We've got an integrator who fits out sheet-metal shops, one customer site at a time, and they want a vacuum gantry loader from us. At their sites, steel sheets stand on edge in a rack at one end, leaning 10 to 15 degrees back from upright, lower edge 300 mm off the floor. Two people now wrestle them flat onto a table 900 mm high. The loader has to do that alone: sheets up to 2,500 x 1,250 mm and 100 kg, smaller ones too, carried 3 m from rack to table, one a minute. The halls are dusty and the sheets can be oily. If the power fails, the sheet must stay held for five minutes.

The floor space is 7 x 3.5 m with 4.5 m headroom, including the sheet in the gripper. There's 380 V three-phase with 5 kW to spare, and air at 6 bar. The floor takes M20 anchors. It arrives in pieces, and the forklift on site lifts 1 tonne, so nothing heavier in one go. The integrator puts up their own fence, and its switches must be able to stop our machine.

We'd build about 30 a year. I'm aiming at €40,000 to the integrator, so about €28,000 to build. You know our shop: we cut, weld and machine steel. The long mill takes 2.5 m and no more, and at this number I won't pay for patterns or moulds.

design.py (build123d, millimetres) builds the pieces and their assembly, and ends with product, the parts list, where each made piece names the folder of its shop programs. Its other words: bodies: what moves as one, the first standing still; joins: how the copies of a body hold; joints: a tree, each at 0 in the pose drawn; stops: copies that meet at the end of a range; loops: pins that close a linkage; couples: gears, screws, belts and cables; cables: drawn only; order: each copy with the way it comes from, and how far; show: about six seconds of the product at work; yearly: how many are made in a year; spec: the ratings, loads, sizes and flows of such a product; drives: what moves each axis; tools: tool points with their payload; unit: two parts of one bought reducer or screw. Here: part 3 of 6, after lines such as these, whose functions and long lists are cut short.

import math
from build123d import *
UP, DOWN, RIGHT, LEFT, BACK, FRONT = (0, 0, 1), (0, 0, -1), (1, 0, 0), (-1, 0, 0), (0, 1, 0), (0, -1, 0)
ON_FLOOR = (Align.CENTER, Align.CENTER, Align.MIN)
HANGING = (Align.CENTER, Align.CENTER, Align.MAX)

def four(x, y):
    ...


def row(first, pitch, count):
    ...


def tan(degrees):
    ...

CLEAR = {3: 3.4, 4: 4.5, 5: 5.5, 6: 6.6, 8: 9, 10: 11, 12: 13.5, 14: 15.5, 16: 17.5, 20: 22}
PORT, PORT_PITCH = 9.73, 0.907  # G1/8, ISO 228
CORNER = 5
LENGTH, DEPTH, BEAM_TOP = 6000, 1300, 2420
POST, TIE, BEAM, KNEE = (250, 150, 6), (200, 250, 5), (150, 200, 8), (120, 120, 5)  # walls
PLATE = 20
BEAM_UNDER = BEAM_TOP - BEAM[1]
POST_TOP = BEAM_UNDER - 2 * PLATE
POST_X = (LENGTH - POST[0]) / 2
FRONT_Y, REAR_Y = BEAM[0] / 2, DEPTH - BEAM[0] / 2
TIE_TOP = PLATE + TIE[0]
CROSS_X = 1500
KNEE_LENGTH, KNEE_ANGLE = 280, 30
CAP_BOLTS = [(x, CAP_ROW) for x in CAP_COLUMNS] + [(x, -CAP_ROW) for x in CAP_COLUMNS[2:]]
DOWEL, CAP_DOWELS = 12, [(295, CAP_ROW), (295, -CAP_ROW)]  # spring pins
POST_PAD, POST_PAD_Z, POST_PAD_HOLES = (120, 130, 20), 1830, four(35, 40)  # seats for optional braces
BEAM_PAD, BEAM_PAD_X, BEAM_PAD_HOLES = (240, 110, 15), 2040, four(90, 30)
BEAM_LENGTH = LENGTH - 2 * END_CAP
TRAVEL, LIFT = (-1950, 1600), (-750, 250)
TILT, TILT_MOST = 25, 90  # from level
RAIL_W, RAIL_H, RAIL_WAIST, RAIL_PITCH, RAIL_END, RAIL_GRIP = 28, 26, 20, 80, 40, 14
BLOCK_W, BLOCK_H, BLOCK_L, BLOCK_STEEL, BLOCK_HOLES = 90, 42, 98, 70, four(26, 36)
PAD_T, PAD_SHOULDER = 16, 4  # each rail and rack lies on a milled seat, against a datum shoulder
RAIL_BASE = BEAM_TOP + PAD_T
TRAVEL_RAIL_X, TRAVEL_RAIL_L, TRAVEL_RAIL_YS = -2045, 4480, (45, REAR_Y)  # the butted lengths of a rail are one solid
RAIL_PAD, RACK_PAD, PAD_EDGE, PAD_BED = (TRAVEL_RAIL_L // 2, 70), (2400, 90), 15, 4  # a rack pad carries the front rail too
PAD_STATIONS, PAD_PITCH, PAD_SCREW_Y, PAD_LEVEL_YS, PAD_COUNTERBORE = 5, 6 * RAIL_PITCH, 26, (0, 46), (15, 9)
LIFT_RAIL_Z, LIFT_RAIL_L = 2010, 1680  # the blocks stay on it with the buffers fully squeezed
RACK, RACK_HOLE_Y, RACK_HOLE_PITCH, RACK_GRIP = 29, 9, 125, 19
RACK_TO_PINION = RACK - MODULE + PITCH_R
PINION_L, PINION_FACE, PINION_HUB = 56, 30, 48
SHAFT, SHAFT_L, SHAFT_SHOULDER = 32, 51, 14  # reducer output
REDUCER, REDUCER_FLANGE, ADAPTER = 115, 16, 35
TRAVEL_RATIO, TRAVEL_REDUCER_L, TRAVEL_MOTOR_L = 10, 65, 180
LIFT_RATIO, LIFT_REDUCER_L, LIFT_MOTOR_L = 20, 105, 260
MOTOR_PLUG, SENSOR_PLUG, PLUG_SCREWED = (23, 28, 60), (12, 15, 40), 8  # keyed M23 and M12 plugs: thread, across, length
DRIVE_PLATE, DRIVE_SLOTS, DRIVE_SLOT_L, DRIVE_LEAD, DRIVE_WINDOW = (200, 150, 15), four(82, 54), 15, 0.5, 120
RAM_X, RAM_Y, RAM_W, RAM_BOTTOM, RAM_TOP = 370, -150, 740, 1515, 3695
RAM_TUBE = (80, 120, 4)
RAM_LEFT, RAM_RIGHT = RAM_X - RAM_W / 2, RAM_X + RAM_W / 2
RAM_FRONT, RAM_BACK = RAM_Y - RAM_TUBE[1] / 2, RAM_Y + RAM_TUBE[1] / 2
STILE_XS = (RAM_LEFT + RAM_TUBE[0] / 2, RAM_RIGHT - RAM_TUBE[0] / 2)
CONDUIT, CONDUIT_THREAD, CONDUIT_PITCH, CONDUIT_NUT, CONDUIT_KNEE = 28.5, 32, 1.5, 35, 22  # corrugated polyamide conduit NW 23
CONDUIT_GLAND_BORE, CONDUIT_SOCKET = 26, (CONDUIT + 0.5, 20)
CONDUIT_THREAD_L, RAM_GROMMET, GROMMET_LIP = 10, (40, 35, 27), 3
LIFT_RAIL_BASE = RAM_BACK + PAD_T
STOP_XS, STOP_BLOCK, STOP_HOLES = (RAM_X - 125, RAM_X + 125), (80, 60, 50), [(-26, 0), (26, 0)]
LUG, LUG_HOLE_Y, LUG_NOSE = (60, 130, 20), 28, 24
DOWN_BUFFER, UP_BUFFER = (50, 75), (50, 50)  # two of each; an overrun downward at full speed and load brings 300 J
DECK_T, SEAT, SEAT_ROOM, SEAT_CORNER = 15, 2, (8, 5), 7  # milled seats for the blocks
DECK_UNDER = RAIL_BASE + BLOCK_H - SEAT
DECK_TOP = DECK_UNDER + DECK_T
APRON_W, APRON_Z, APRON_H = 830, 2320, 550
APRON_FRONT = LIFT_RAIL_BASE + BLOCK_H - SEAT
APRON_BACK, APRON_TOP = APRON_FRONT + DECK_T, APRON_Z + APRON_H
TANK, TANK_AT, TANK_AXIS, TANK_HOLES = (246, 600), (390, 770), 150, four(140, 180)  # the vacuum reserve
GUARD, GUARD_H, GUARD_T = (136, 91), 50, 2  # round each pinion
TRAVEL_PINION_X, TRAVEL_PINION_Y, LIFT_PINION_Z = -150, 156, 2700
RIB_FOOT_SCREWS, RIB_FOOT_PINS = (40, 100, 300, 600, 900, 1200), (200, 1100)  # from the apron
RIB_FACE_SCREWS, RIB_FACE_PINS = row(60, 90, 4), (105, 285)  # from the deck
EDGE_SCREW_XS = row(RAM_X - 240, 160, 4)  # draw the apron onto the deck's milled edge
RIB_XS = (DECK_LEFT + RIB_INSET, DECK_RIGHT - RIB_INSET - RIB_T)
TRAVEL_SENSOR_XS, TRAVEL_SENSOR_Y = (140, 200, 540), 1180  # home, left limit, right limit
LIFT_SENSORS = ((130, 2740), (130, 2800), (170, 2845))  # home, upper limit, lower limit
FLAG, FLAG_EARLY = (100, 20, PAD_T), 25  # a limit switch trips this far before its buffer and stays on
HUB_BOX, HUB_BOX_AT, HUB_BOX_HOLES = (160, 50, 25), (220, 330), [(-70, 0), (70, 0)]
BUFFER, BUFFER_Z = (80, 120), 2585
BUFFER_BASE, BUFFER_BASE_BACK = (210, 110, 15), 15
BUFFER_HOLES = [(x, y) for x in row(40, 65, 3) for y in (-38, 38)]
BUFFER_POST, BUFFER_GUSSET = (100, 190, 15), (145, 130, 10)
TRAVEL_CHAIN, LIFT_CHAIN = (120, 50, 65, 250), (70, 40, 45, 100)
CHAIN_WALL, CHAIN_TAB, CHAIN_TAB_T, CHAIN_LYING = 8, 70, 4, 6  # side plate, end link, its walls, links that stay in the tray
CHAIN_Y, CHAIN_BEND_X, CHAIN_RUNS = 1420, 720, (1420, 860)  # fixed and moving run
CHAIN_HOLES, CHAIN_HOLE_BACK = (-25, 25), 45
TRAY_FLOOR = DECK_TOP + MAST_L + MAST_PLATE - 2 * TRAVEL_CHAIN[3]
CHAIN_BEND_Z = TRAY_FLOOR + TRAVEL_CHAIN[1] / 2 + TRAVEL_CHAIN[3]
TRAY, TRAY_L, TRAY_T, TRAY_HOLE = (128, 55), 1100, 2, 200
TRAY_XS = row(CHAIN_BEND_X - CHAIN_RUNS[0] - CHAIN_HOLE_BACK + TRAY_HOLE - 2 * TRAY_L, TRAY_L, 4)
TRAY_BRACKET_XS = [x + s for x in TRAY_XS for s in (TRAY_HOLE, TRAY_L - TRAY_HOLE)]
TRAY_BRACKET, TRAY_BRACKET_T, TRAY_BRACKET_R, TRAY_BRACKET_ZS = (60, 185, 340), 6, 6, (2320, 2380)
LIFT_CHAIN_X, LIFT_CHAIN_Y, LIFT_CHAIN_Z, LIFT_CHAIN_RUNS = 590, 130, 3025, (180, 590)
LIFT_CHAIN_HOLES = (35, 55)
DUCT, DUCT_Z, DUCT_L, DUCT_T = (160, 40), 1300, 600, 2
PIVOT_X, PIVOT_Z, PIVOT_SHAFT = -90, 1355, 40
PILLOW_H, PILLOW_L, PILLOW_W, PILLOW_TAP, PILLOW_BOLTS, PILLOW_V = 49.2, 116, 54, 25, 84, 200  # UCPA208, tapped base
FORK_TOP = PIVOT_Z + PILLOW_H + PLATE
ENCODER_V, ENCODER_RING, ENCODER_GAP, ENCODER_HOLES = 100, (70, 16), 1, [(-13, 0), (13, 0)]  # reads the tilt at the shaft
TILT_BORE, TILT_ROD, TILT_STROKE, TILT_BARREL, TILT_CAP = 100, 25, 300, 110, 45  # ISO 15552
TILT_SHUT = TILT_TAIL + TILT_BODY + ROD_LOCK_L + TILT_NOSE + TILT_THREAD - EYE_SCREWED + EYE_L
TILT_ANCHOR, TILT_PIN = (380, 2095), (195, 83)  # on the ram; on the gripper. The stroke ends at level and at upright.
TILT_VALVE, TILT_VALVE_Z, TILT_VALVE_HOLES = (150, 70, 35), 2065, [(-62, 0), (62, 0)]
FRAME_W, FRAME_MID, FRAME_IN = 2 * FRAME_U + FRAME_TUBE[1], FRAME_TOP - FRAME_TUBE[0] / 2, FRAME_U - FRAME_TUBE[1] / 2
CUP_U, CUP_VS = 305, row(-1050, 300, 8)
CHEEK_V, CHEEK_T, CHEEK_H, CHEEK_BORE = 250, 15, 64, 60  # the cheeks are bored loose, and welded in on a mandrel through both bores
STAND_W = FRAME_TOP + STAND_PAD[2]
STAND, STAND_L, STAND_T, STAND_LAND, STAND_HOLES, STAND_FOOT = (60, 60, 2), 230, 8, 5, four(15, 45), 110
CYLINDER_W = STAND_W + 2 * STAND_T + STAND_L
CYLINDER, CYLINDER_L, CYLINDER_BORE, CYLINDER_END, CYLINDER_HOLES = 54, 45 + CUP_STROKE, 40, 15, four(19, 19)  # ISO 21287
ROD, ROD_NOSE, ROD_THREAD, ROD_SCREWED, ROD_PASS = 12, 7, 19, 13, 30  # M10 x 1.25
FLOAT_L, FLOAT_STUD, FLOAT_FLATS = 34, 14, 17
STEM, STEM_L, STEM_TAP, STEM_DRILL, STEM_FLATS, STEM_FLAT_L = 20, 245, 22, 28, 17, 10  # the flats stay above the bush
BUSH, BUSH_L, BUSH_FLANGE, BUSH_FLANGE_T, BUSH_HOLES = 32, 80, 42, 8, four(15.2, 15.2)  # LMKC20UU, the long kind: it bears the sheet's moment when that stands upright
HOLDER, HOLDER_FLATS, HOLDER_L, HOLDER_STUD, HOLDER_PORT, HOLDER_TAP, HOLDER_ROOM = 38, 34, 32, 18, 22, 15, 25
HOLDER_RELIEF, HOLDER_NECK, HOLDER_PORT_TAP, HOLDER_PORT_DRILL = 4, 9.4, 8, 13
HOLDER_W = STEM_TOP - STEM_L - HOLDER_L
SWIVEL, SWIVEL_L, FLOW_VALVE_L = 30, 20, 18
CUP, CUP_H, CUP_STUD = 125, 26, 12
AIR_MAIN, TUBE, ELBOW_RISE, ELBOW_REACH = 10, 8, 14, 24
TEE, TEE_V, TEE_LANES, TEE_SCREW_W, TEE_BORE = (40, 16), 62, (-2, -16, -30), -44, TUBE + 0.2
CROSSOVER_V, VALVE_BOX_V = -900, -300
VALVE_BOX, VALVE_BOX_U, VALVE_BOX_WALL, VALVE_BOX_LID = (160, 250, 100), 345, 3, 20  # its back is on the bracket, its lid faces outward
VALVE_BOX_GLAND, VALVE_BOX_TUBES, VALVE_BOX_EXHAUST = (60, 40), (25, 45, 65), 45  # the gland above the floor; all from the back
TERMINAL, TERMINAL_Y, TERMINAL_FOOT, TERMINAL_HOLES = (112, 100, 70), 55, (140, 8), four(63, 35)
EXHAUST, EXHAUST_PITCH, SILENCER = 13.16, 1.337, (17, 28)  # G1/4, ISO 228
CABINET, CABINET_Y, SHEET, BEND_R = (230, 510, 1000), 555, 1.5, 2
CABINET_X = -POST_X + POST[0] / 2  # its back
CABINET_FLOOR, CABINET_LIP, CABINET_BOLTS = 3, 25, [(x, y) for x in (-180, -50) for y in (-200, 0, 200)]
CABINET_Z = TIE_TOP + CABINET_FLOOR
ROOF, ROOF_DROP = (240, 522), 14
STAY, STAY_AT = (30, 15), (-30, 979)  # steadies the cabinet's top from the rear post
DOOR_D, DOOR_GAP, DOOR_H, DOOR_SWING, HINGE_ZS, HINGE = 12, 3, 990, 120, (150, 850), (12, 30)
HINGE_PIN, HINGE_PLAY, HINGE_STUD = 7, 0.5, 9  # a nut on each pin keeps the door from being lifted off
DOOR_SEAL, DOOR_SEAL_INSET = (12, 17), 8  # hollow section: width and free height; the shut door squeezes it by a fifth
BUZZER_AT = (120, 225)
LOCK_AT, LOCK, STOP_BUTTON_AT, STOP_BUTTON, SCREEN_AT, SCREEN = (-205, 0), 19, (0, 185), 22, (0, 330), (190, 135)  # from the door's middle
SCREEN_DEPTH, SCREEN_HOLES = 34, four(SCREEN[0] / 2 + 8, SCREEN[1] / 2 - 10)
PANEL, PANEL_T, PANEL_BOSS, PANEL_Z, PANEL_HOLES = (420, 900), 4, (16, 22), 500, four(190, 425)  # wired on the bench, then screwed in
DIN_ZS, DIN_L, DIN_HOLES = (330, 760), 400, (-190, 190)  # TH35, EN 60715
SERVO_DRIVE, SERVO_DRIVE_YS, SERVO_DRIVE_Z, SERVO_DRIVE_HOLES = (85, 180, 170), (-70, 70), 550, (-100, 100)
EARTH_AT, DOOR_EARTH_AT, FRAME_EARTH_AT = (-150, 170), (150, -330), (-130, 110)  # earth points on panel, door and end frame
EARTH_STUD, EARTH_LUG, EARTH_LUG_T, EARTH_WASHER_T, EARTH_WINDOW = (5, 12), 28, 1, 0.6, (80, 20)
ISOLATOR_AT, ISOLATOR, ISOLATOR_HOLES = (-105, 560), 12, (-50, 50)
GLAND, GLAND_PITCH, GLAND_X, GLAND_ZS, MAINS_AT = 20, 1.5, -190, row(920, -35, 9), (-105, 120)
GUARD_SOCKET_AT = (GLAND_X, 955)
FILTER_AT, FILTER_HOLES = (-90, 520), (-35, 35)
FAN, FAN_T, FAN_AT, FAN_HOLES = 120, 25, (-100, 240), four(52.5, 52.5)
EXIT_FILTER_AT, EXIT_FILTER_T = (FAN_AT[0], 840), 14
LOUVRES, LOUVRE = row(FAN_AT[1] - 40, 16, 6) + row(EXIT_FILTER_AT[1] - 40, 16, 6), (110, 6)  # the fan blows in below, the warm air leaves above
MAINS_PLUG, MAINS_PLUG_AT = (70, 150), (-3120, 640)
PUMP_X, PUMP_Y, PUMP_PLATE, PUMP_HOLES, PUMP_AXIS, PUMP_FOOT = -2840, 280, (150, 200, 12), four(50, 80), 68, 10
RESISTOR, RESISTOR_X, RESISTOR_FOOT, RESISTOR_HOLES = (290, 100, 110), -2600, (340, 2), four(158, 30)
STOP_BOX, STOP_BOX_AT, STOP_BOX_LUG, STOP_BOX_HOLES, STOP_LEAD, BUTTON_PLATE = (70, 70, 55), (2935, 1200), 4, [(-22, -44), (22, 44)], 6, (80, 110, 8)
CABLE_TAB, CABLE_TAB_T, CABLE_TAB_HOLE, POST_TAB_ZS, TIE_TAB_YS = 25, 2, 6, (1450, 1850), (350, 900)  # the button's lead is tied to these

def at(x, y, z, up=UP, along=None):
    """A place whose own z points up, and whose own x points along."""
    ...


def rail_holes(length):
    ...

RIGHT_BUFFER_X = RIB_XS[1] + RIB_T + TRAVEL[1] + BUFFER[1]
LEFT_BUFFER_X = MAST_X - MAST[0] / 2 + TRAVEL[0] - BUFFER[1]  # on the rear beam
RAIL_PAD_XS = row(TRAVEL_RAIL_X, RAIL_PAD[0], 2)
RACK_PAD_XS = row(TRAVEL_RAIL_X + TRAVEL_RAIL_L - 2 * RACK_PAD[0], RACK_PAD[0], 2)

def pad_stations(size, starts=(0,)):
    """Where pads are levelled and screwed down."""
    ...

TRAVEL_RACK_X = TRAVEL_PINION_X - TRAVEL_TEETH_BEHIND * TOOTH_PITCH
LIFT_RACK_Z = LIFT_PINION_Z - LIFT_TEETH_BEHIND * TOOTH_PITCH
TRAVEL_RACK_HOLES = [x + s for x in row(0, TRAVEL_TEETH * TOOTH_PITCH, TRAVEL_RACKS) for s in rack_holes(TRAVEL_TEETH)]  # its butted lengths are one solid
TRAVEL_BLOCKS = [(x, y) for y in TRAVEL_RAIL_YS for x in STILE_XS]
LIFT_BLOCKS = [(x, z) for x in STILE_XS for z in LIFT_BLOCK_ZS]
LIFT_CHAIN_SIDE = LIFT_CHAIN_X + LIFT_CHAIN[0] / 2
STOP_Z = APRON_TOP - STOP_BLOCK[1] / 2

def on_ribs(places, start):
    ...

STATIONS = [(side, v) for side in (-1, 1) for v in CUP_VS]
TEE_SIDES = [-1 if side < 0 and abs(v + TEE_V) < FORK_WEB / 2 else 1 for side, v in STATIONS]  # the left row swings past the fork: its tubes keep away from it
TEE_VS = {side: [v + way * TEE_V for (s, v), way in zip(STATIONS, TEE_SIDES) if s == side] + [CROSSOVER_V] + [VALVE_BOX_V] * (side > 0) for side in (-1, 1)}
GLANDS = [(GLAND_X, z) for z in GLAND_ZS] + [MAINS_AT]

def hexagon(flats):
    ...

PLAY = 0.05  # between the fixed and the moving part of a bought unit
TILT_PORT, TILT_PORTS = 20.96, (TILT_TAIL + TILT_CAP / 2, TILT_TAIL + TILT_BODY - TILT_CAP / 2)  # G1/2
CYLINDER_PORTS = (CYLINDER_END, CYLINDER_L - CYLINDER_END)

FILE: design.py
def make_floating_joint():
    with BuildPart() as part:
        with BuildSketch(Plane.XZ):
            Polygon((0, -ROD_SCREWED - 1), (5, -ROD_SCREWED - 1), (5, 0), (9, 0), (9, -4), (14, -9), (14, -22), (8, -28), (8, -FLOAT_L), (5, -FLOAT_L),
                    (5, -FLOAT_L - FLOAT_STUD), (0, -FLOAT_L - FLOAT_STUD), align=None)
        revolve(axis=Axis.Z)
        extrude(Plane.XY.offset(-FLOAT_L) * hexagon(FLOAT_FLATS), amount=9)
    return part.part


def make_linear_bush():
    """z = 0 bears under the stand's foot."""
    with BuildPart() as part:
        with BuildSketch():
            RectangleRounded(BUSH_FLANGE, BUSH_FLANGE, CORNER)
        extrude(amount=-BUSH_FLANGE_T)
        with Locations((0, 0, -BUSH_FLANGE_T / 2)):
            Cylinder(BUSH / 2, BUSH_L)
        Hole(STEM / 2 + 0.02)
        with Locations(*BUSH_HOLES):
            Hole(CLEAR[5] / 2)
    return part.part


def make_cup():
    with BuildPart() as part:
        with BuildSketch(Plane.XZ):
            Polygon((3, CUP_STUD), (6, CUP_STUD), (6, 0), (22, 0), (40, -6), (42, -12), (CUP / 2, 2 - CUP_H), (CUP / 2, -CUP_H), (CUP / 2 - 3, -CUP_H), (36, -16), (3, -16), align=None)
        revolve(axis=Axis.Z)
        with Locations((0, 0, -14)), PolarLocations(0, 4, angular_range=180):  # the grooves between its cleats
            Box(76, 3, 3, align=HANGING, mode=Mode.SUBTRACT)
    return part.part


def make_cup_swivel():
    """The cup screws in at z = 0."""
    with BuildPart() as part:
        extrude(hexagon(22), amount=10)
        with BuildSketch(Plane.XZ):
            Polygon((0, 10), (SWIVEL / 2, 10), (SWIVEL / 2 - 3, 13), (SWIVEL / 2, 16), (SWIVEL / 2, SWIVEL_L), (6, SWIVEL_L), (6, SWIVEL_L + CUP_STUD), (0, SWIVEL_L + CUP_STUD), align=None)
        revolve(axis=Axis.Z)
        with Locations(at(0, 0, 0, DOWN)):
            CounterBoreHole(3, 12 / 2, HOLDER_TAP)
    return part.part


def make_flow_valve():
    """Its thread points to -z; the ball that shuts it when its cup is uncovered is not drawn."""
    with BuildPart() as part:
        extrude(hexagon(14), amount=FLOW_VALVE_L)
        Cylinder(PORT / 2, 5.5, align=HANGING)
        with Locations((0, 0, FLOW_VALVE_L)):
            CounterBoreHole(2.5, PORT / 2, HOLDER_PORT_TAP)
    return part.part


def make_tee_block():
    """Three push-in tees in one body; x = 0 lies on the frame, the trunks run along y, the branches leave along +x."""
    with BuildPart() as part:
        with Locations((0, 0, TEE_LANES[1])):
            Box(TEE[1], TEE[0], 42, align=(Align.MIN, Align.CENTER, Align.CENTER))
        with Locations((0, 0, TEE_SCREW_W)):
            Box(4, 16, 15, align=(Align.MIN, Align.CENTER, Align.CENTER))
        with Locations(*[at(TEE[1] / 2, 0, w, BACK) for w in TEE_LANES]):
            Hole(TEE_BORE / 2)
        with Locations(*[at(TEE[1], 0, w, RIGHT) for w in TEE_LANES]):
            Hole(TUBE / 2 - 1, TEE[1] / 2)
        with Locations(at(0, 0, TEE_SCREW_W, RIGHT)):
            Hole(CLEAR[3] / 2)
    return part.part


def make_tee_plug():
    """Shuts the end of a trunk."""
    with BuildPart() as part:
        Cylinder(TEE_BORE / 2, 14, align=HANGING)
        Cylinder(5, 10, align=ON_FLOOR)
    return part.part


VALVE_BOX_RIM, VALVE_LID_HOLES = VALVE_BOX[2] - VALVE_BOX_LID, four(VALVE_BOX[0] / 2 - 8, VALVE_BOX[1] / 2 - 8)
IN_BOX_GLAND = at(-VALVE_BOX[0] / 2, VALVE_BOX_GLAND[0] - VALVE_BOX[1] / 2, VALVE_BOX_GLAND[1], LEFT)
IN_BOX_EXHAUST = at(0, VALVE_BOX[1] / 2, VALVE_BOX_EXHAUST, BACK)


def make_valve_box():
    """z = 0 is its back, y its height."""
    width, height, _ = VALVE_BOX
    with BuildPart() as part:
        with BuildSketch():
            RectangleRounded(width, height, 8)
        extrude(amount=VALVE_BOX_RIM)
        with BuildSketch(Plane.XY.offset(VALVE_BOX_WALL)):
            RectangleRounded(width - 2 * VALVE_BOX_WALL, height - 2 * VALVE_BOX_WALL, 5)
        extrude(amount=VALVE_BOX_RIM, mode=Mode.SUBTRACT)
        with Locations(*VALVE_LID_HOLES):
            Cylinder(6, VALVE_BOX_RIM, align=ON_FLOOR)
            with Locations((0, 0, VALVE_BOX_RIM)):
                Hole(4 / 2, 14)
        with Locations((0, TERMINAL_Y)), Locations(*TERMINAL_HOLES):
            Hole(CLEAR[5] / 2)
        with Locations(*[at(0, -height / 2, z, FRONT) for z in VALVE_BOX_TUBES]):
            Hole(TUBE / 2 + 1, 2 * VALVE_BOX_WALL)
        with Locations(IN_BOX_GLAND):
            Hole(CONDUIT_THREAD / 2 + 0.25, 2 * VALVE_BOX_WALL)
        with Locations(IN_BOX_EXHAUST):
            Hole(CLEAR[12] / 2, 2 * VALVE_BOX_WALL)
    return part.part


def make_valve_lid():
    with BuildPart() as part:
        with BuildSketch():
            RectangleRounded(*VALVE_BOX[:2], 8)
        extrude(amount=VALVE_BOX_LID)
        with BuildSketch():
            RectangleRounded(VALVE_BOX[0] - 30, VALVE_BOX[1] - 2 * VALVE_BOX_WALL, 5)
            RectangleRounded(VALVE_BOX[0] - 2 * VALVE_BOX_WALL, VALVE_BOX[1] - 30, 5)
        extrude(amount=VALVE_BOX_LID - VALVE_BOX_WALL, mode=Mode.SUBTRACT)
        with Locations((0, 0, VALVE_BOX_LID)), Locations(*VALVE_LID_HOLES):
            CounterBoreHole(CLEAR[4] / 2, 4, 10)
    return part.part


CONDUIT_LANES = {"vacuum": (5, 0), "air": (-5, 5), "bus": (-4.5, -6.5)}
TERMINAL_UNDER = TERMINAL_Y - TERMINAL[1] / 2
TERMINAL_INLETS = {line: at(x, TERMINAL_UNDER, VALVE_BOX_GLAND[1] + CONDUIT_LANES[line][1], FRONT) for line, x in (("vacuum", -16), ("air", -33), ("bus", -47))}


def make_valve_terminal():
    """Cup cylinder valve with its regulator, vacuum valve, check valve, filter and switches on one base; ports and socket face down."""
    with BuildPart() as part:
        with Locations((0, TERMINAL_Y, VALVE_BOX_WALL)):
            Box(TERMINAL_FOOT[0], TERMINAL[1], TERMINAL_FOOT[1], align=ON_FLOOR)
            Box(*TERMINAL, align=ON_FLOOR)
            with Locations((0, 0, TERMINAL[2])), GridLocations(34, 1, 3, 1):
                Box(26, 80, 20, align=ON_FLOOR)
            with Locations(*TERMINAL_HOLES):
                Hole(CLEAR[5] / 2)
        with Locations(TERMINAL_INLETS["bus"]):
            Cylinder(SENSOR_PLUG[0] / 2, PLUG_SCREWED, align=ON_FLOOR)
        with Locations(IN_BOX_EXHAUST * Pos(0, 0, -VALVE_BOX_WALL)):
            Cylinder(12, 20, align=HANGING)
            Hole(EXHAUST / 2, 12)
    return part.part


def make_silencer():
    flats, length = SILENCER
    with BuildPart() as part:
        Cylinder(EXHAUST / 2, 11, align=HANGING)
        extrude(hexagon(flats), amount=6)
        Cone(flats / 2 - 0.5, flats / 2 - 3, length, align=ON_FLOOR)
    return part.part


GLAND_KNEE = Pos(0, 0, CONDUIT_KNEE) * Rot(45, 0, 0)


def make_conduit_gland():
    """Its outlet is turned 45 degrees toward -y."""
    mitre, bore = Plane((0, 0, CONDUIT_KNEE), z_dir=(0, -tan(45 / 2), 1)), CONDUIT_GLAND_BORE / 2
    with BuildPart() as outlet:
        with Locations(GLAND_KNEE * Pos(0, 0, -CONDUIT_KNEE)):
            Cylinder(18, CONDUIT_KNEE + CONDUIT_NUT, align=ON_FLOOR)
            Cylinder(bore, CONDUIT_KNEE + CONDUIT_NUT, align=ON_FLOOR, mode=Mode.SUBTRACT)
        with Locations(GLAND_KNEE * Pos(0, 0, CONDUIT_NUT)):
            Hole(CONDUIT_SOCKET[0] / 2, CONDUIT_SOCKET[1])
        split(bisect_by=mitre, keep=Keep.TOP)
    with BuildPart() as part:
        extrude(hexagon(40), amount=8)
        Cylinder(18, 2 * CONDUIT_KNEE, align=ON_FLOOR)
        Cylinder(CONDUIT_THREAD / 2, CONDUIT_THREAD_L, align=HANGING)
        Hole(bore)
        split(bisect_by=mitre, keep=Keep.BOTTOM)
        add(outlet.part)
    return part.part


def grommet(across, hole, bore, wall):
    """z = 0 is the outside of the wall."""
    with BuildPart() as part:
        with Locations((0, 0, -wall / 2)):
            Cylinder(across / 2, wall + 2 * GROMMET_LIP)
            Cylinder(across / 2, wall, mode=Mode.SUBTRACT)
            Cylinder(hole / 2, wall)
        Hole(bore / 2)
    return part.part


def make_door_seal():
    """z = 0 sticks inside the door."""
    (width, height), wall = DOOR_SEAL, 1.5
    outer = (CABINET[1] - 2 * DOOR_SEAL_INSET, DOOR_H - 2 * DOOR_SEAL_INSET)
    with BuildPart() as part:
        for inset, mode in ((0, Mode.ADD), (wall, Mode.SUBTRACT)):
            with BuildSketch(Plane.XY.offset(inset)):
                RectangleRounded(*[s - 2 * inset for s in outer], 2 * width - inset)
                RectangleRounded(*[s - 2 * (width - inset) for s in outer], width + inset, mode=Mode.SUBTRACT)
            extrude(amount=height - 2 * inset, mode=mode)
        with Locations(at(0, width - outer[1] / 2, height / 2, BACK)):
            Hole(1.5, 2 * wall)  # lets it breathe
    return part.part


def make_panel_boss():
    with BuildPart() as part:
        Cylinder(PANEL_BOSS[0] / 2, PANEL_BOSS[1], align=HANGING)
        Hole(8 / 2, 16)
    return part.part


def make_earth_stud():
    """Self-clinching; z = 0 is flush with the sheet's far face."""
    with BuildPart() as part:
        Cylinder(EARTH_STUD[0] / 2, EARTH_STUD[1], align=ON_FLOOR)
    return part.part


def make_earth_washer():
    with BuildPart() as part:
        Cylinder(10 / 2, EARTH_WASHER_T, align=ON_FLOOR)
        with PolarLocations(10 / 2, 12):
            Box(3, 0.6, EARTH_WASHER_T, align=ON_FLOOR, mode=Mode.SUBTRACT)
        Hole(5.3 / 2)
    return part.part


def make_earth_lug():
    """Its barrel points along +x."""
    with BuildPart() as part:
        with BuildSketch():
            Circle(5)
            Rectangle(EARTH_LUG, 6, align=(Align.MIN, Align.CENTER))
            Circle(5.3 / 2, mode=Mode.SUBTRACT)
        extrude(amount=EARTH_LUG_T)
        with Locations(at(EARTH_LUG, 0, 3.5, RIGHT)):
            Cylinder(3.2, 12, align=HANGING)
    return part.part


def cable_gland(size, bore):
    with BuildPart() as part:
        extrude(hexagon(size + 4), amount=6)
        Cylinder(size / 2 + 1.5, size + 4, align=ON_FLOOR)
        fillet(part.edges().group_by(Axis.Z)[-1], 3)
        Cylinder(size / 2, 9, align=HANGING)
        Hole(bore / 2)
    return part.part


def make_guard_socket():
    with BuildPart() as part:
        extrude(hexagon(24), amount=6)
        Cylinder(8, 18, align=ON_FLOOR)
        Cylinder(GLAND / 2, 9, align=HANGING)
        with Locations((0, 0, 18)):
            Hole(SENSOR_PLUG[0] / 2, PLUG_SCREWED)
    return part.part


DIN_H = 7.5


def make_din_rail():
    side = [(13.5, 0), (13.5, DIN_H - 1), (17.5, DIN_H - 1), (17.5, DIN_H), (12.5, DIN_H), (12.5, 1)]
    with BuildPart() as part:
        with BuildSketch(Plane.YZ):
            Polygon(*side, *[(-y, z) for y, z in side[::-1]], align=None)
        extrude(amount=DIN_L / 2, both=True)
        with Locations(*[(x, 0) for x in DIN_HOLES]):
            Hole(CLEAR[4] / 2)
    return part.part


# Rail-mounted devices: place along the rail, rail, width, height, depth
DEVICES = {"Breaker": (155, 1, 54, 85, 72), "Control breaker": (109, 1, 36, 85, 72), "Contactor": (67, 1, 45, 85, 90), "Safety relay": (21, 1, 45, 100, 115), "Power supply": (-28, 1, 50, 125, 115),
           "PLC": (-105, 1, 100, 90, 85), "Bus feed": (-169, 1, 25, 90, 85), "Terminal strip": (-110, 0, 120, 60, 48), "Pump starter": (0, 0, 45, 95, 90), "Line filter": (110, 0, 70, 120, 90)}


def device(name):
    """Its clip grips the lips of the rail."""
    width, height, depth = DEVICES[name][2:]
    with BuildPart() as part:
        with Locations((0, 0, 3)):
            Box(width, height, depth * 0.7, align=ON_FLOOR)
            Box(width, height * 0.55, depth, align=ON_FLOOR)
        Box(width, 30, DIN_H, align=ON_FLOOR, mode=Mode.SUBTRACT)
        with Locations((0, 0, DIN_H)):
            Box(width, 35, 1, align=HANGING, mode=Mode.SUBTRACT)
    return part.part


def make_servo_drive():
    width, height, depth = SERVO_DRIVE
    with BuildPart() as part:
        Box(width, height, depth, align=ON_FLOOR)
        Box(width, 2 * SERVO_DRIVE_HOLES[1] + 20, 4, align=ON_FLOOR)
        with Locations(*[(x, 0, 8) for x in row(-30, 12, 6)]):
            Box(7, height, 40, align=ON_FLOOR, mode=Mode.SUBTRACT)
        with Locations(*[(0, y) for y in SERVO_DRIVE_HOLES]):
            Hole(CLEAR[4] / 2)
    return part.part


def make_fan():
    """z = 0 lies on the cabinet's wall; its rotor, behind the guard, is not drawn."""
    with BuildPart() as part:
        with BuildSketch():
            RectangleRounded(FAN, FAN, CORNER)
            Circle(FAN / 2 - 3, mode=Mode.SUBTRACT)
        extrude(amount=FAN_T)
        with BuildSketch(Plane.XY.offset(FAN_T)):
            for radius in row(49, -9, 3):
                Circle(radius)
                Circle(radius - 2, mode=Mode.SUBTRACT)
            with PolarLocations(0, 2, angular_range=180):
                Rectangle(FAN - 2, 4)
        extrude(amount=-3)
        with Locations((0, 0, FAN_T)):
            Cylinder(22, FAN_T - 3, align=HANGING)
        with Locations(*FAN_HOLES):
            Hole(4 / 2)
    return part.part


def make_exit_filter():
    """z = 0 lies on the cabinet's wall; its mat, under the bars, is not drawn."""
    with BuildPart() as part:
        with BuildSketch():
            RectangleRounded(FAN, FAN, CORNER)
            Rectangle(LOUVRE[0], FAN - 30, mode=Mode.SUBTRACT)
        extrude(amount=EXIT_FILTER_T)
        with Locations((0, 0, EXIT_FILTER_T)), GridLocations(1, 15, 1, 5):
            Box(FAN, 3, 2, align=HANGING)
        with Locations(*FAN_HOLES):
            Hole(4 / 2)
    return part.part


def make_isolator():
    with BuildPart() as part:
        Box(60, 120, 60, align=HANGING)
        Hole(ISOLATOR / 2, 20)
        with Locations(*[(0, y) for y in ISOLATOR_HOLES]):
            Hole(5 / 2, 14)
    return part.part


def make_isolator_handle():
    with BuildPart() as part:
        with BuildSketch():
            RectangleRounded(40, 125, 6)
        extrude(amount=6)
        with BuildSketch():
            SlotOverall(84, 22, rotation=90)
        extrude(amount=36)
        Cylinder(ISOLATOR / 2 - PLAY, 18, align=HANGING)
        with Locations(*[(0, y) for y in ISOLATOR_HOLES]):
            Hole(CLEAR[5] / 2)
    return part.part


AIR_INLET, AIR_OUTLET, DUMP_COIL = (-62, 0, 30), (78, 0, 72), (78, 65, 30)


def make_air_unit():
    """Shut-off valve, filter, regulator and dump valve; z = 0 lies on the cabinet. The shop's air couples on at -x, and the outlet points away from the cabinet."""
    with BuildPart() as part:
        Box(100, 50, 60, align=ON_FLOOR)
        with Locations(AIR_OUTLET[:2]):
            Box(44, 50, 60, align=ON_FLOOR)
            Cylinder(10, AIR_OUTLET[2], align=ON_FLOOR)
        with Locations(at(*DUMP_COIL, BACK)):
            Box(30, 30, DUMP_COIL[1], align=HANGING)
            Cylinder(10, 2 * DUMP_COIL[1], align=HANGING)  # its silencer
        with Locations(at(*AIR_INLET, LEFT)):
            Cylinder(12, AIR_OUTLET[0] - AIR_INLET[0], align=HANGING)
            Cylinder(6, 20, align=ON_FLOOR)
            Hole(3.6, 20)
        with Locations(at(-24, 0, 32, FRONT), at(24, 0, 32, FRONT)):
            Cylinder(20, 130, align=ON_FLOOR)
        with Locations(at(24, 0, 32, BACK)):
            Cylinder(17, 75, align=ON_FLOOR)
        with Locations((24, 0, 60)):
            Cylinder(20, 18, align=ON_FLOOR)
        with Locations(*[(x, 0) for x in FILTER_HOLES]):
            Hole(6 / 2, 14)
    return part.part


def make_stop_button():
    with BuildPart() as part:
        Cylinder(15, 18, align=ON_FLOOR)
        with Locations((0, 0, 18)):
            Cylinder(20, 14, align=ON_FLOOR)
        fillet(part.edges().group_by(Axis.Z)[-1], 6)
        Cylinder(STOP_BUTTON / 2, 40, align=HANGING)
    return part.part


STOP_BOX_GLAND = (0, STOP_BOX[1] / 2 + 20, 13)


def make_stop_box():
    with BuildPart() as part:
        with BuildSketch():
            RectangleRounded(STOP_BOX[0], BUTTON_PLATE[1] - 6, CORNER)
        extrude(amount=STOP_BOX_LUG)
        with BuildSketch():
            RectangleRounded(*STOP_BOX[:2], CORNER)
        extrude(amount=STOP_BOX[2])
        with Locations((0, 0, STOP_BOX[2])):
            add(make_stop_button())
        with Locations(at(*STOP_BOX_GLAND, BACK)):
            Cylinder(9, 20, align=HANGING)
        with Locations(*STOP_BOX_HOLES):
            Hole(CLEAR[5] / 2)
    return part.part


def make_buzzer():
    with BuildPart() as part:
        Cylinder(15, 14, align=ON_FLOOR)
        fillet(part.edges().group_by(Axis.Z)[-1], 4)
        Cylinder(STOP_BUTTON / 2, 40, align=HANGING)
    return part.part


def make_screen():
    with BuildPart() as part:
        with BuildSketch():
            RectangleRounded(SCREEN[0] + 30, SCREEN[1] + 16, CORNER)
        extrude(amount=10)
        with Locations((0, 0, 10)):
            Box(155, 90, 2, mode=Mode.SUBTRACT)
        Box(*SCREEN, SCREEN_DEPTH, align=HANGING)
        with Locations(*SCREEN_HOLES):
            Hole(4 / 2, 8)
    return part.part


def hinge_half(way):
    """Weld-on hinge; the half with the pin has its leaf toward +x."""
    across, length = HINGE
    with BuildPart() as part:
        Cylinder(across / 2, length, align=HANGING if way > 0 else ON_FLOOR)
        with Locations((way * 7.5, -across / 2 - 1, -way * length / 2)):
            Box(15, 4, length, align=(Align.CENTER, Align.MIN, Align.CENTER))
        if way < 0:
            Hole(HINGE_PIN / 2 + PLAY)
        else:
            Cylinder(HINGE_PIN / 2, length + HINGE_PLAY, align=ON_FLOOR)
            Cylinder(6 / 2, length + HINGE_PLAY + HINGE_STUD, align=ON_FLOOR)
            with Locations(Rot(0, 0, -DOOR_SWING) * Pos(-15, 3 - across / 2, -length)):  # the lug that the other leaf meets
                Box(15, 6, length - 1, align=Align.MIN)
                Box(7, 6, length + 15, align=Align.MIN)
    return part.part


LOCK_L = DOOR_D + DOOR_GAP + SHEET


def make_lock_body():
    with BuildPart() as part:
        Cylinder(14, 5, align=ON_FLOOR)
        Cylinder(LOCK / 2, LOCK_L - PLAY, align=HANGING)
        Hole(5 + PLAY)
    return part.part


LOCK_SQUARE, LOCK_CAM_T, LOCK_RAMP = 7, 3, (5, 2)


def make_lock_plug():
    with BuildPart() as part:
        with Locations((0, 0, 5 + PLAY)):
            Cylinder(5, LOCK_L + 5 + PLAY, align=HANGING)
            Box(16, 8, 12, align=ON_FLOOR)
        with Locations((0, 0, -LOCK_L)):
            Box(LOCK_SQUARE, LOCK_SQUARE, LOCK_CAM_T - 0.2, align=HANGING)
        with Locations(at(0, 0, -LOCK_L - LOCK_CAM_T, DOWN)):
            Hole(5 / 2, 13)
    return part.part


def make_lock_cam():
    """The ramps on its tongue draw the door onto the seal."""
    (run, rise), half = LOCK_RAMP, 8
    with BuildPart() as part:
        with BuildSketch():
            with Locations((16, 0)):
                SlotOverall(48, 2 * half)
            Rectangle(LOCK_SQUARE + PLAY, LOCK_SQUARE + PLAY, mode=Mode.SUBTRACT)
        extrude(amount=-LOCK_CAM_T)
        with BuildSketch(Plane.YZ.offset(LOCK / 2 + 2)):
            Polygon((half - run, 0), (half, -rise), (half, 0), align=None)
            mirror(about=Plane.YZ)
        extrude(amount=48, mode=Mode.SUBTRACT)
    return part.part


def make_mains_plug():
    """IEC 60309; the lead enters at z = 0."""
    across, length = MAINS_PLUG
    with BuildPart() as part:
        with BuildSketch(Plane.XZ):
            Polygon((0, 0), (14, 0), (20, 30), (across / 2 - 4, 45), (across / 2, 95), (across / 2, 105), (28.5, 105), (28.5, length), (25.5, length), (25.5, 108), (0, 108), align=None)
        revolve(axis=Axis.Z)
        with Locations((0, 0, 108)), PolarLocations(15, 5):
            Cylinder(3, 38, align=ON_FLOOR)
    return part.part


# Places

ENDS = (-1, 1)
CORNERS = [(end, side) for end in ENDS for side in ENDS]
FOOT_OF = {(end, side): (end * POST_X, DEPTH / 2 + side * (DEPTH - POST[1]) / 2) for end, side in CORNERS}


def joint_place(end, side, z):
    """x toward the bridge's middle, y outward; the plate is turned over where that needs it."""
    up = -end * side
    return at(*FOOT_OF[end, side], z + PLATE * (up < 0), (0, 0, up), (-end, 0, 0))


def on_joint(holes, z):
    return [at(FOOT_OF[c][0] - c[0] * x, FOOT_OF[c][1] + c[1] * y, z) for c in CORNERS for x, y in holes]


def pattern(places, holes, z=0, up=UP):
    """A screw in each hole at each place, with its head's face at z."""
    return [p * at(x, y, z, up) for p in places for x, y in holes]


def turned(u, w, degrees):
    """Where a point of the gripper lies in x and z."""
    a = math.radians(degrees)
    return PIVOT_X + u * math.cos(a) + w * math.sin(a), PIVOT_Z - u * math.sin(a) + w * math.cos(a)


BUFFER_BASES = [at(RIGHT_BUFFER_X, FRONT_Y, BEAM_TOP), at(LEFT_BUFFER_X, REAR_Y, BEAM_TOP, UP, LEFT)]
TRAVEL_RAILS = [at(TRAVEL_RAIL_X, y, RAIL_BASE) for y in TRAVEL_RAIL_YS]
TRAVEL_RACK = at(TRAVEL_RACK_X, TRAVEL_PINION_Y - RACK_TO_PINION, RAIL_BASE)
RAIL_PADS, RACK_PADS = [[at(x, y, RAIL_BASE) for x in xs] for xs, y in ((RAIL_PAD_XS, REAR_Y), (RACK_PAD_XS, TRAVEL_RAIL_YS[0]))]
PAD_STATION_AT = [p * Pos(x, 0, 0) for pads, size in ((RAIL_PADS, RAIL_PAD), (RACK_PADS, RACK_PAD)) for p in pads for x in pad_stations(size)]
LIFT_RAILS = [at(x, LIFT_RAIL_BASE, LIFT_RAIL_Z, BACK, UP) for x in STILE_XS]
LIFT_RACK = at(RAM_X - RACK_TO_PINION, LIFT_RAIL_BASE, LIFT_RACK_Z, BACK, UP)
TRAVEL_BLOCK_AT = [at(x, y, RAIL_BASE) for x, y in TRAVEL_BLOCKS]
LIFT_BLOCK_AT = [at(x, LIFT_RAIL_BASE, z, BACK, UP) for x, z in LIFT_BLOCKS]
BLOCK_GRIP = BLOCK_H - SEAT + DECK_T
TRAVEL_DRIVE = at(TRAVEL_PINION_X, TRAVEL_PINION_Y, DECK_TOP + DRIVE_PLATE[2])
LIFT_DRIVE = at(RAM_X, APRON_BACK + DRIVE_PLATE[2], LIFT_PINION_Z, BACK, UP)
DRIVES = [TRAVEL_DRIVE, LIFT_DRIVE]
GUARDS = [p * at(0, GUARD[0] / 2, -DRIVE_PLATE[2] - DECK_T - GUARD_H, UP, LEFT) for p in DRIVES]

GEARBOX_TOPS = [TRAVEL_DRIVE * Pos(0, 0, TRAVEL_REDUCER_L), LIFT_DRIVE * at(0, 0, LIFT_REDUCER_L, UP, FRONT)]
MOTORS = [p * at(0, 0, ADAPTER, UP, way) for p, way in zip(GEARBOX_TOPS, (RIGHT, FRONT))]
PINION_END = -SHAFT_SHOULDER - PINION_L
SENSORS = [at(x, TRAVEL_SENSOR_Y, RAIL_BASE) for x in TRAVEL_SENSOR_XS] + [at(x, LIFT_RAIL_BASE, z, BACK) for x, z in LIFT_SENSORS]
FLAG_BEYOND = FLAG[0] / 2 - FLAG_EARLY
STOP_BLOCKS = [at(x, APRON_FRONT, STOP_Z, BACK) for x in STOP_XS]
LUGS = [*[at(x, RAM_BACK + LUG_HOLE_Y, APRON_TOP - LIFT[0] + DOWN_BUFFER[1], DOWN, LEFT) for x in STOP_XS],
        *[at(x, RAM_BACK + LUG_HOLE_Y, APRON_TOP - STOP_BLOCK[1] - LIFT[1] - UP_BUFFER[1]) for x in STOP_XS]]
TANK_PLACE, RESISTOR_PLACE = at(*TANK_AT, DECK_TOP), at(RESISTOR_X, REAR_Y, BEAM_TOP)
STOP_BOX_PLACE = at(STOP_BOX_AT[0], POST[1] + BUTTON_PLATE[2], STOP_BOX_AT[1], BACK, LEFT)
FORK = at(PIVOT_X, RAM_Y, FORK_TOP - PLATE)
PUMP = at(PUMP_X, PUMP_Y, BEAM_TOP + PUMP_PLATE[2])
SENSOR_BOX = at(*HUB_BOX_AT, DECK_TOP)
TRAVEL_CHAIN_AT = at(CHAIN_BEND_X, CHAIN_Y, CHAIN_BEND_Z, FRONT)
LIFT_CHAIN_AT = at(LIFT_CHAIN_X, LIFT_CHAIN_Y, LIFT_CHAIN_Z, LEFT, DOWN)
CHAIN_END_XS = [CHAIN_BEND_X - run - CHAIN_HOLE_BACK for run in CHAIN_RUNS]
TILT_VALVE_AT = at(RAM_RIGHT - RAM_TUBE[0], RAM_Y, TILT_VALVE_Z, LEFT, UP)

GRIPPER = Pos(PIVOT_X, RAM_Y, PIVOT_Z) * Rot(0, TILT, 0)
STANDS = [GRIPPER * Pos(side * CUP_U, v, 0) * Rot(0, 0, 90 - 90 * side) for side, v in STATIONS]
TEES = [GRIPPER * Pos(side * FRAME_W / 2, v, 0) * Rot(0, 0, 90 - 90 * side) for side in ENDS for v in TEE_VS[side]]
HUBS = [GRIPPER * at(0, end * (CHEEK_V + CHEEK_T), 0, (0, end, 0)) for end in ENDS]
PILLOWS = [at(PIVOT_X, RAM_Y + end * PILLOW_V, PIVOT_Z, (0, -end, 0), (end, 0, 0)) for end in ENDS]
RINGS = [GRIPPER * at(0, end * PILLOW_V, 0, (0, -end, 0), (end, 0, 0)) for end in ENDS]
ENCODER_RING_AT = GRIPPER * at(0, ENCODER_V, 0, FRONT)
VALVE_BOX_AT = GRIPPER * at(VALVE_BOX_U, VALVE_BOX_V, STAND_W + STAND_T + VALVE_BOX[1] / 2, RIGHT)
BOX_GLAND = VALVE_BOX_AT * IN_BOX_GLAND
CYLINDER_ELBOWS = [p * at(-CYLINDER / 2, 0, CYLINDER_W + z, LEFT, way) for p, (side, _), tee in zip(STANDS, STATIONS, TEE_SIDES) for z, way in zip(CYLINDER_PORTS, ((0, side * tee, 0), DOWN))]
HOLDERS = [GRIPPER * at(side * CUP_U, v, HOLDER_W, UP, (tee, 0, 0)) for (side, v), tee in zip(STATIONS, TEE_SIDES)]
FLOW_VALVES = [p * at(0, HOLDER_FLATS / 2, HOLDER_PORT, BACK, (side * tee, 0, 0)) for p, (side, _), tee in zip(HOLDERS, STATIONS, TEE_SIDES)]
HOLDER_ELBOWS = [p * Pos(0, 0, FLOW_VALVE_L) for p in FLOW_VALVES]

PIN_X, PIN_Z = turned(*TILT_PIN, TILT)
TILT_LENGTH = math.dist(TILT_ANCHOR, (PIN_X, PIN_Z))
TILT_OUT = TILT_LENGTH - TILT_SHUT
TILT_WAY = ((PIN_X - TILT_ANCHOR[0]) / TILT_LENGTH, 0, (PIN_Z - TILT_ANCHOR[1]) / TILT_LENGTH)
BARREL = at(TILT_ANCHOR[0], RAM_Y, TILT_ANCHOR[1], TILT_WAY, (-TILT_WAY[2], 0, TILT_WAY[0]))
TILT_PINS = [at(TILT_ANCHOR[0], RAM_Y, TILT_ANCHOR[1], FRONT), at(PIN_X, RAM_Y, PIN_Z, FRONT)]
TILT_ELBOWS = [BARREL * at(TILT_BARREL / 2, 0, z, RIGHT, DOWN) for z in TILT_PORTS]

CABINET_AT = Pos(CABINET_X, CABINET_Y, CABINET_Z)
DOOR_X, DOOR_Z = -CABINET[0] - DOOR_GAP - DOOR_D, CABINET[2] / 2
DOOR = CABINET_AT * at(DOOR_X, 0, DOOR_Z, RIGHT)
HINGES = [CABINET_AT * Pos(HINGE[0] / 2 - CABINET[0] - DOOR_GAP + 1, CABINET[1] / 2 + HINGE[0] / 2 + 1, z) for z in HINGE_ZS]
PANEL_X = -SHEET - PANEL_BOSS[1] - PANEL_T
PANEL_PLACE = CABINET_AT * at(PANEL_X + PANEL_T, 0, PANEL_Z, LEFT, FRONT)
EARTH_POINTS = [CABINET_AT * at(PANEL_X, -EARTH_AT[0], EARTH_AT[1], LEFT, UP), DOOR * at(*DOOR_EARTH_AT, SHEET, UP, BACK), CABINET_AT * at(*FRAME_EARTH_AT, -CABINET_FLOOR)]
FAN_PLACE, EXIT_FILTER_PLACE = [CABINET_AT * at(x, CABINET[1] / 2 - SHEET, z, FRONT) for x, z in (FAN_AT, EXIT_FILTER_AT)]
DIN_RAILS = [CABINET_AT * at(PANEL_X, 0, z, LEFT, FRONT) for z in DIN_ZS]
SERVO_DRIVES = [CABINET_AT * at(PANEL_X, y, SERVO_DRIVE_Z, LEFT, FRONT) for y in SERVO_DRIVE_YS]
*GLAND_AT, GUARD_SOCKET = [CABINET_AT * at(x, CABINET[1] / 2, z, BACK) for x, z in (*GLANDS, GUARD_SOCKET_AT)]
ISOLATOR_PLACE = CABINET_AT * at(ISOLATOR_AT[0], -CABINET[1] / 2, ISOLATOR_AT[1], FRONT)
AIR_UNIT = CABINET_AT * at(FILTER_AT[0], CABINET[1] / 2, FILTER_AT[1], BACK, LEFT)
LOCK_PLACE, STOP_BUTTON_PLACE, BUZZER_PLACE, SCREEN_PLACE = [DOOR * at(*p, 0, DOWN, LEFT) for p in (LOCK_AT, STOP_BUTTON_AT, BUZZER_AT, SCREEN_AT)]

AT = {
    "Post": [at(*FOOT_OF[c], PLATE) for c in CORNERS],
    "Foot plate": [at(*FOOT_OF[c], 0) for c in CORNERS],
    "Cap plate": [joint_place(*c, POST_TOP) for c in CORNERS],
    "Knee": [at(FOOT_OF[c][0] - c[0] * POST[0] / 2, FOOT_OF[c][1], POST_TOP, (0, -c[0], 0), (c[0], 0, -tan(KNEE_ANGLE))) for c in CORNERS],
    "Post pad": [at(FOOT_OF[c][0] - c[0] * POST[0] / 2, FOOT_OF[c][1], POST_PAD_Z, (-c[0], 0, 0)) for c in CORNERS],
    "Cabinet tie": [at(-POST_X, DEPTH / 2, TIE_TOP - TIE[0] / 2)],
    "Tie": [at(POST_X, DEPTH / 2, TIE_TOP - TIE[0] / 2), *[at(end * POST_X, DEPTH / 2, POST_TOP - TIE[0] / 2) for end in ENDS],
            *[at(x, DEPTH / 2, BEAM_TOP - TIE[0] / 2) for x in (-POST_X, -CROSS_X, CROSS_X, POST_X)]],
    "Cable duct": [at(-POST_X, DEPTH + DUCT[1], DUCT_Z, UP, LEFT)],
    "Cabinet stay": [CABINET_AT * at(STAY_AT[0], CABINET[1] / 2, STAY_AT[1], FRONT)],
    "Button plate": [STOP_BOX_PLACE * Pos(0, 0, -BUTTON_PLATE[2])],
    "Cable tab": [*[at(STOP_BOX_AT[0] + STOP_LEAD / 2, POST[1], z) for z in POST_TAB_ZS], *[at(LENGTH / 2, y, POST_TOP - (TIE[0] + STOP_LEAD) / 2, FRONT, DOWN) for y in TIE_TAB_YS]],
    "Front beam": [at(0, FRONT_Y, BEAM_TOP - BEAM[1] / 2)],
    "Rear beam": [at(0, REAR_Y, BEAM_TOP - BEAM[1] / 2)],
    "Beam cap": [at(end * BEAM_LENGTH / 2, FRONT_Y, BEAM_TOP - BEAM[1] / 2, (end, 0, 0)) for end in ENDS],
    "Gland cap": [at(end * BEAM_LENGTH / 2, REAR_Y, BEAM_TOP - BEAM[1] / 2, (end, 0, 0)) for end in ENDS],
    "Beam gland": [at(end * LENGTH / 2, REAR_Y, BEAM_TOP - BEAM[1] / 2, (end, 0, 0)) for end in ENDS],
    "Bridge plate": [joint_place(*c, POST_TOP + PLATE) for c in CORNERS],
    "Beam pad": [at(end * BEAM_PAD_X, FOOT_OF[end, side][1], BEAM_UNDER, DOWN) for end, side in CORNERS],
    "Travel rail pad": RAIL_PADS,
    "Left rack pad": RACK_PADS[:1],
    "Right rack pad": RACK_PADS[1:],
    "Levelling screw": pattern(PAD_STATION_AT, [(0, y) for y in PAD_LEVEL_YS], 12 - PAD_T),
    "Pad screw": pattern(PAD_STATION_AT, [(0, PAD_SCREW_Y)], PAD_SHOULDER - PAD_COUNTERBORE[1]),
    "Front bed": RACK_PADS[:1],
    "Rear bed": RAIL_PADS[:1],
    "Pump plate": [at(PUMP_X, PUMP_Y, BEAM_TOP)],
    "Flag": [*[at(x + end + math.copysign(FLAG_BEYOND, end), TRAVEL_SENSOR_Y, BEAM_TOP) for x, end in zip(TRAVEL_SENSOR_XS[1:], TRAVEL)],
             *[at(x, RAM_BACK, z - end - math.copysign(FLAG_BEYOND, end), BACK, UP) for (x, z), end in zip(LIFT_SENSORS[1:], LIFT[::-1])]],
    "Joint dowel": on_joint(CAP_DOWELS, POST_TOP),
    "Joint screw": on_joint(CAP_BOLTS, BEAM_UNDER),
    "Travel rail": TRAVEL_RAILS,
    "Travel rail screw": pattern(TRAVEL_RAILS, [(x, 0) for x in rail_holes(TRAVEL_RAIL_L)], RAIL_GRIP),
    "Travel rack": [TRAVEL_RACK],
    "Travel rack screw": pattern([TRAVEL_RACK], [(x, RACK_HOLE_Y) for x in TRAVEL_RACK_HOLES], RACK_GRIP),
    "Buffer base": BUFFER_BASES,
    "Buffer post": [p * at(0, 0, BUFFER_BASE[2], RIGHT) for p in BUFFER_BASES],
    "Buffer gusset": [p * at(BUFFER_POST[2], BUFFER_GUSSET[2] / 2, BUFFER_BASE[2], FRONT) for p in BUFFER_BASES],
    "Buffer screw": pattern(BUFFER_BASES, BUFFER_HOLES, BUFFER_BASE[2]),
    "Travel buffer": [p * at(0, 0, BUFFER_Z - BEAM_TOP, LEFT) for p in BUFFER_BASES],
    "Tray bracket": [at(x, DEPTH, TRAY_FLOOR - TRAY_T) for x in TRAY_BRACKET_XS],
    "Tray bracket screw": [at(x, DEPTH + TRAY_BRACKET_T, z, BACK) for x in TRAY_BRACKET_XS for z in TRAY_BRACKET_ZS],
    "Tray": [at(x, CHAIN_Y, TRAY_FLOOR - TRAY_T) for x in TRAY_XS],
    "Tray screw": [at(x, CHAIN_Y + y, TRAY_FLOOR) for x in TRAY_BRACKET_XS if x != CHAIN_END_XS[0] for y in CHAIN_HOLES],
    "Travel chain": [TRAVEL_CHAIN_AT],
    "Travel chain end": [TRAVEL_CHAIN_AT * Pos(-run, side * TRAVEL_CHAIN[3]) for run, side in zip(CHAIN_RUNS, ENDS)],
    "Chain screw": [*[at(x, CHAIN_Y + y, TRAY_FLOOR + CHAIN_TAB_T + 2 * k * TRAVEL_CHAIN[3]) for k, x in enumerate(CHAIN_END_XS) for y in CHAIN_HOLES],
                    *[at(LIFT_CHAIN_SIDE - CHAIN_TAB_T, LIFT_CHAIN_Y + side * LIFT_CHAIN[3], LIFT_CHAIN_Z + run + s, LEFT) for run, side in zip(LIFT_CHAIN_RUNS, (1, -1)) for s in LIFT_CHAIN_HOLES]],
    "Vacuum pump": [PUMP],
    "Pump screw": pattern([PUMP], PUMP_HOLES, PUMP_FOOT),
    "Braking resistor": [RESISTOR_PLACE],
    "Resistor screw": pattern([RESISTOR_PLACE], RESISTOR_HOLES, RESISTOR_FOOT[1]),
    "Stop box": [STOP_BOX_PLACE],
    "Stop box screw": pattern([STOP_BOX_PLACE], STOP_BOX_HOLES, STOP_BOX_LUG),

    "Cabinet floor": [at(CABINET_X, CABINET_Y, TIE_TOP)],
    "Cabinet shell": [CABINET_AT],
    "Cabinet roof": [CABINET_AT * at(ROOF[0] / 2 - CABINET[0] - SHEET - 0.5, 0, CABINET[2] + SHEET, DOWN)],
    "Cabinet sill": [CABINET_AT * at(-CABINET[0], 0, z, way) for z, way in ((0, FRONT), (CABINET[2], BACK))],
    "Panel boss": pattern([PANEL_PLACE], PANEL_HOLES),
    "Mounting panel": [PANEL_PLACE],
    "Boss screw": pattern([PANEL_PLACE], PANEL_HOLES, PANEL_T),
    "Cabinet door": [DOOR],
    "Door seal": [DOOR * Pos(0, 0, SHEET)],
    "Cabinet screw": pattern([CABINET_AT], CABINET_BOLTS),
    "Stay screw": [CABINET_AT * at(STAY_AT[0], CABINET[1] / 2 - SHEET, STAY_AT[1], FRONT)],
    "Hinge pin": HINGES,
    "Hinge socket": HINGES,
    "Hinge nut": pattern(HINGES, [(0, 0)], HINGE[1] + HINGE_PLAY),
    "Lock body": [LOCK_PLACE],
    "Lock plug": [LOCK_PLACE],
    "Lock cam": [LOCK_PLACE * Pos(0, 0, -LOCK_L)],
    "Lock screw": [LOCK_PLACE * at(0, 0, -LOCK_L - LOCK_CAM_T, DOWN)],
    "Lock nut": [LOCK_PLACE * at(0, 0, -SHEET, DOWN)],
    "Stop button": [STOP_BUTTON_PLACE],
    "Stop button nut": pattern([STOP_BUTTON_PLACE, BUZZER_PLACE], [(0, 0)], -SHEET, DOWN),
    "Buzzer": [BUZZER_PLACE],
    "Touch screen": [SCREEN_PLACE],
    "Screen screw": pattern([SCREEN_PLACE], SCREEN_HOLES, -SHEET, DOWN),
    "DIN rail": DIN_RAILS,
    **{name: [DIN_RAILS[size[1]] * Pos(size[0], 0, 0)] for name, size in DEVICES.items()},
    "Servo drive": SERVO_DRIVES,
    "Panel screw": pattern(DIN_RAILS, [(x, 0) for x in DIN_HOLES], 1) + pattern(SERVO_DRIVES, [(0, y) for y in SERVO_DRIVE_HOLES], 4),
    "Isolator": [ISOLATOR_PLACE * Pos(0, 0, -SHEET)],
    "Isolator handle": [ISOLATOR_PLACE],
    "Isolator screw": pattern([ISOLATOR_PLACE], [(0, y) for y in ISOLATOR_HOLES], 6),
    "Gland": GLAND_AT,
    "Gland nut": pattern([*GLAND_AT, GUARD_SOCKET], [(0, 0)], -SHEET, DOWN),
    "Guard socket": [GUARD_SOCKET],
    "Earth stud": [p * Pos(0, 0, -sheet) for p, sheet in zip(EARTH_POINTS, (PANEL_T, SHEET))],
    "Earth washer": EARTH_POINTS,
    "Earth lug": pattern(EARTH_POINTS, [(0, 0)], EARTH_WASHER_T),
    "Earth nut": pattern(EARTH_POINTS[:2], [(0, 0)], EARTH_WASHER_T + EARTH_LUG_T),
    "Earth screw": pattern(EARTH_POINTS[2:], [(0, 0)], EARTH_WASHER_T + EARTH_LUG_T),
    "Fan": [FAN_PLACE],
    "Exit filter": [EXIT_FILTER_PLACE],
    "Fan screw": pattern([FAN_PLACE, EXIT_FILTER_PLACE], FAN_HOLES, -SHEET, DOWN),
    "Mains plug": [at(*MAINS_PLUG_AT, MAINS_PLUG[0] / 2, FRONT)],
    "Air unit": [AIR_UNIT],
    "Air unit screw": pattern([AIR_UNIT], [(x, 0) for x in FILTER_HOLES], -SHEET, DOWN),

    "Deck": [at(0, 0, DECK_UNDER)],
    "Apron": [at(0, APRON_BACK, APRON_Z, FRONT)],
    "Rib": [at(x, APRON_BACK, DECK_TOP, RIGHT) for x in RIB_XS],
    "Rib screw": pattern([at(0, 0, DECK_UNDER)], on_ribs(RIB_FOOT_SCREWS, APRON_BACK), 0, DOWN),
    "Apron screw": [at(x, APRON_FRONT, z, FRONT) for x, z in on_ribs(RIB_FACE_SCREWS, DECK_TOP)],
    "Edge screw": [at(x, APRON_FRONT, DECK_UNDER + DECK_T / 2, FRONT) for x in EDGE_SCREW_XS],
    "Carriage pin": [at(x, y, DECK_UNDER) for x, y in on_ribs(RIB_FOOT_PINS, APRON_BACK)] + [at(x, APRON_FRONT, z, BACK) for x, z in on_ribs(RIB_FACE_PINS, DECK_TOP)],
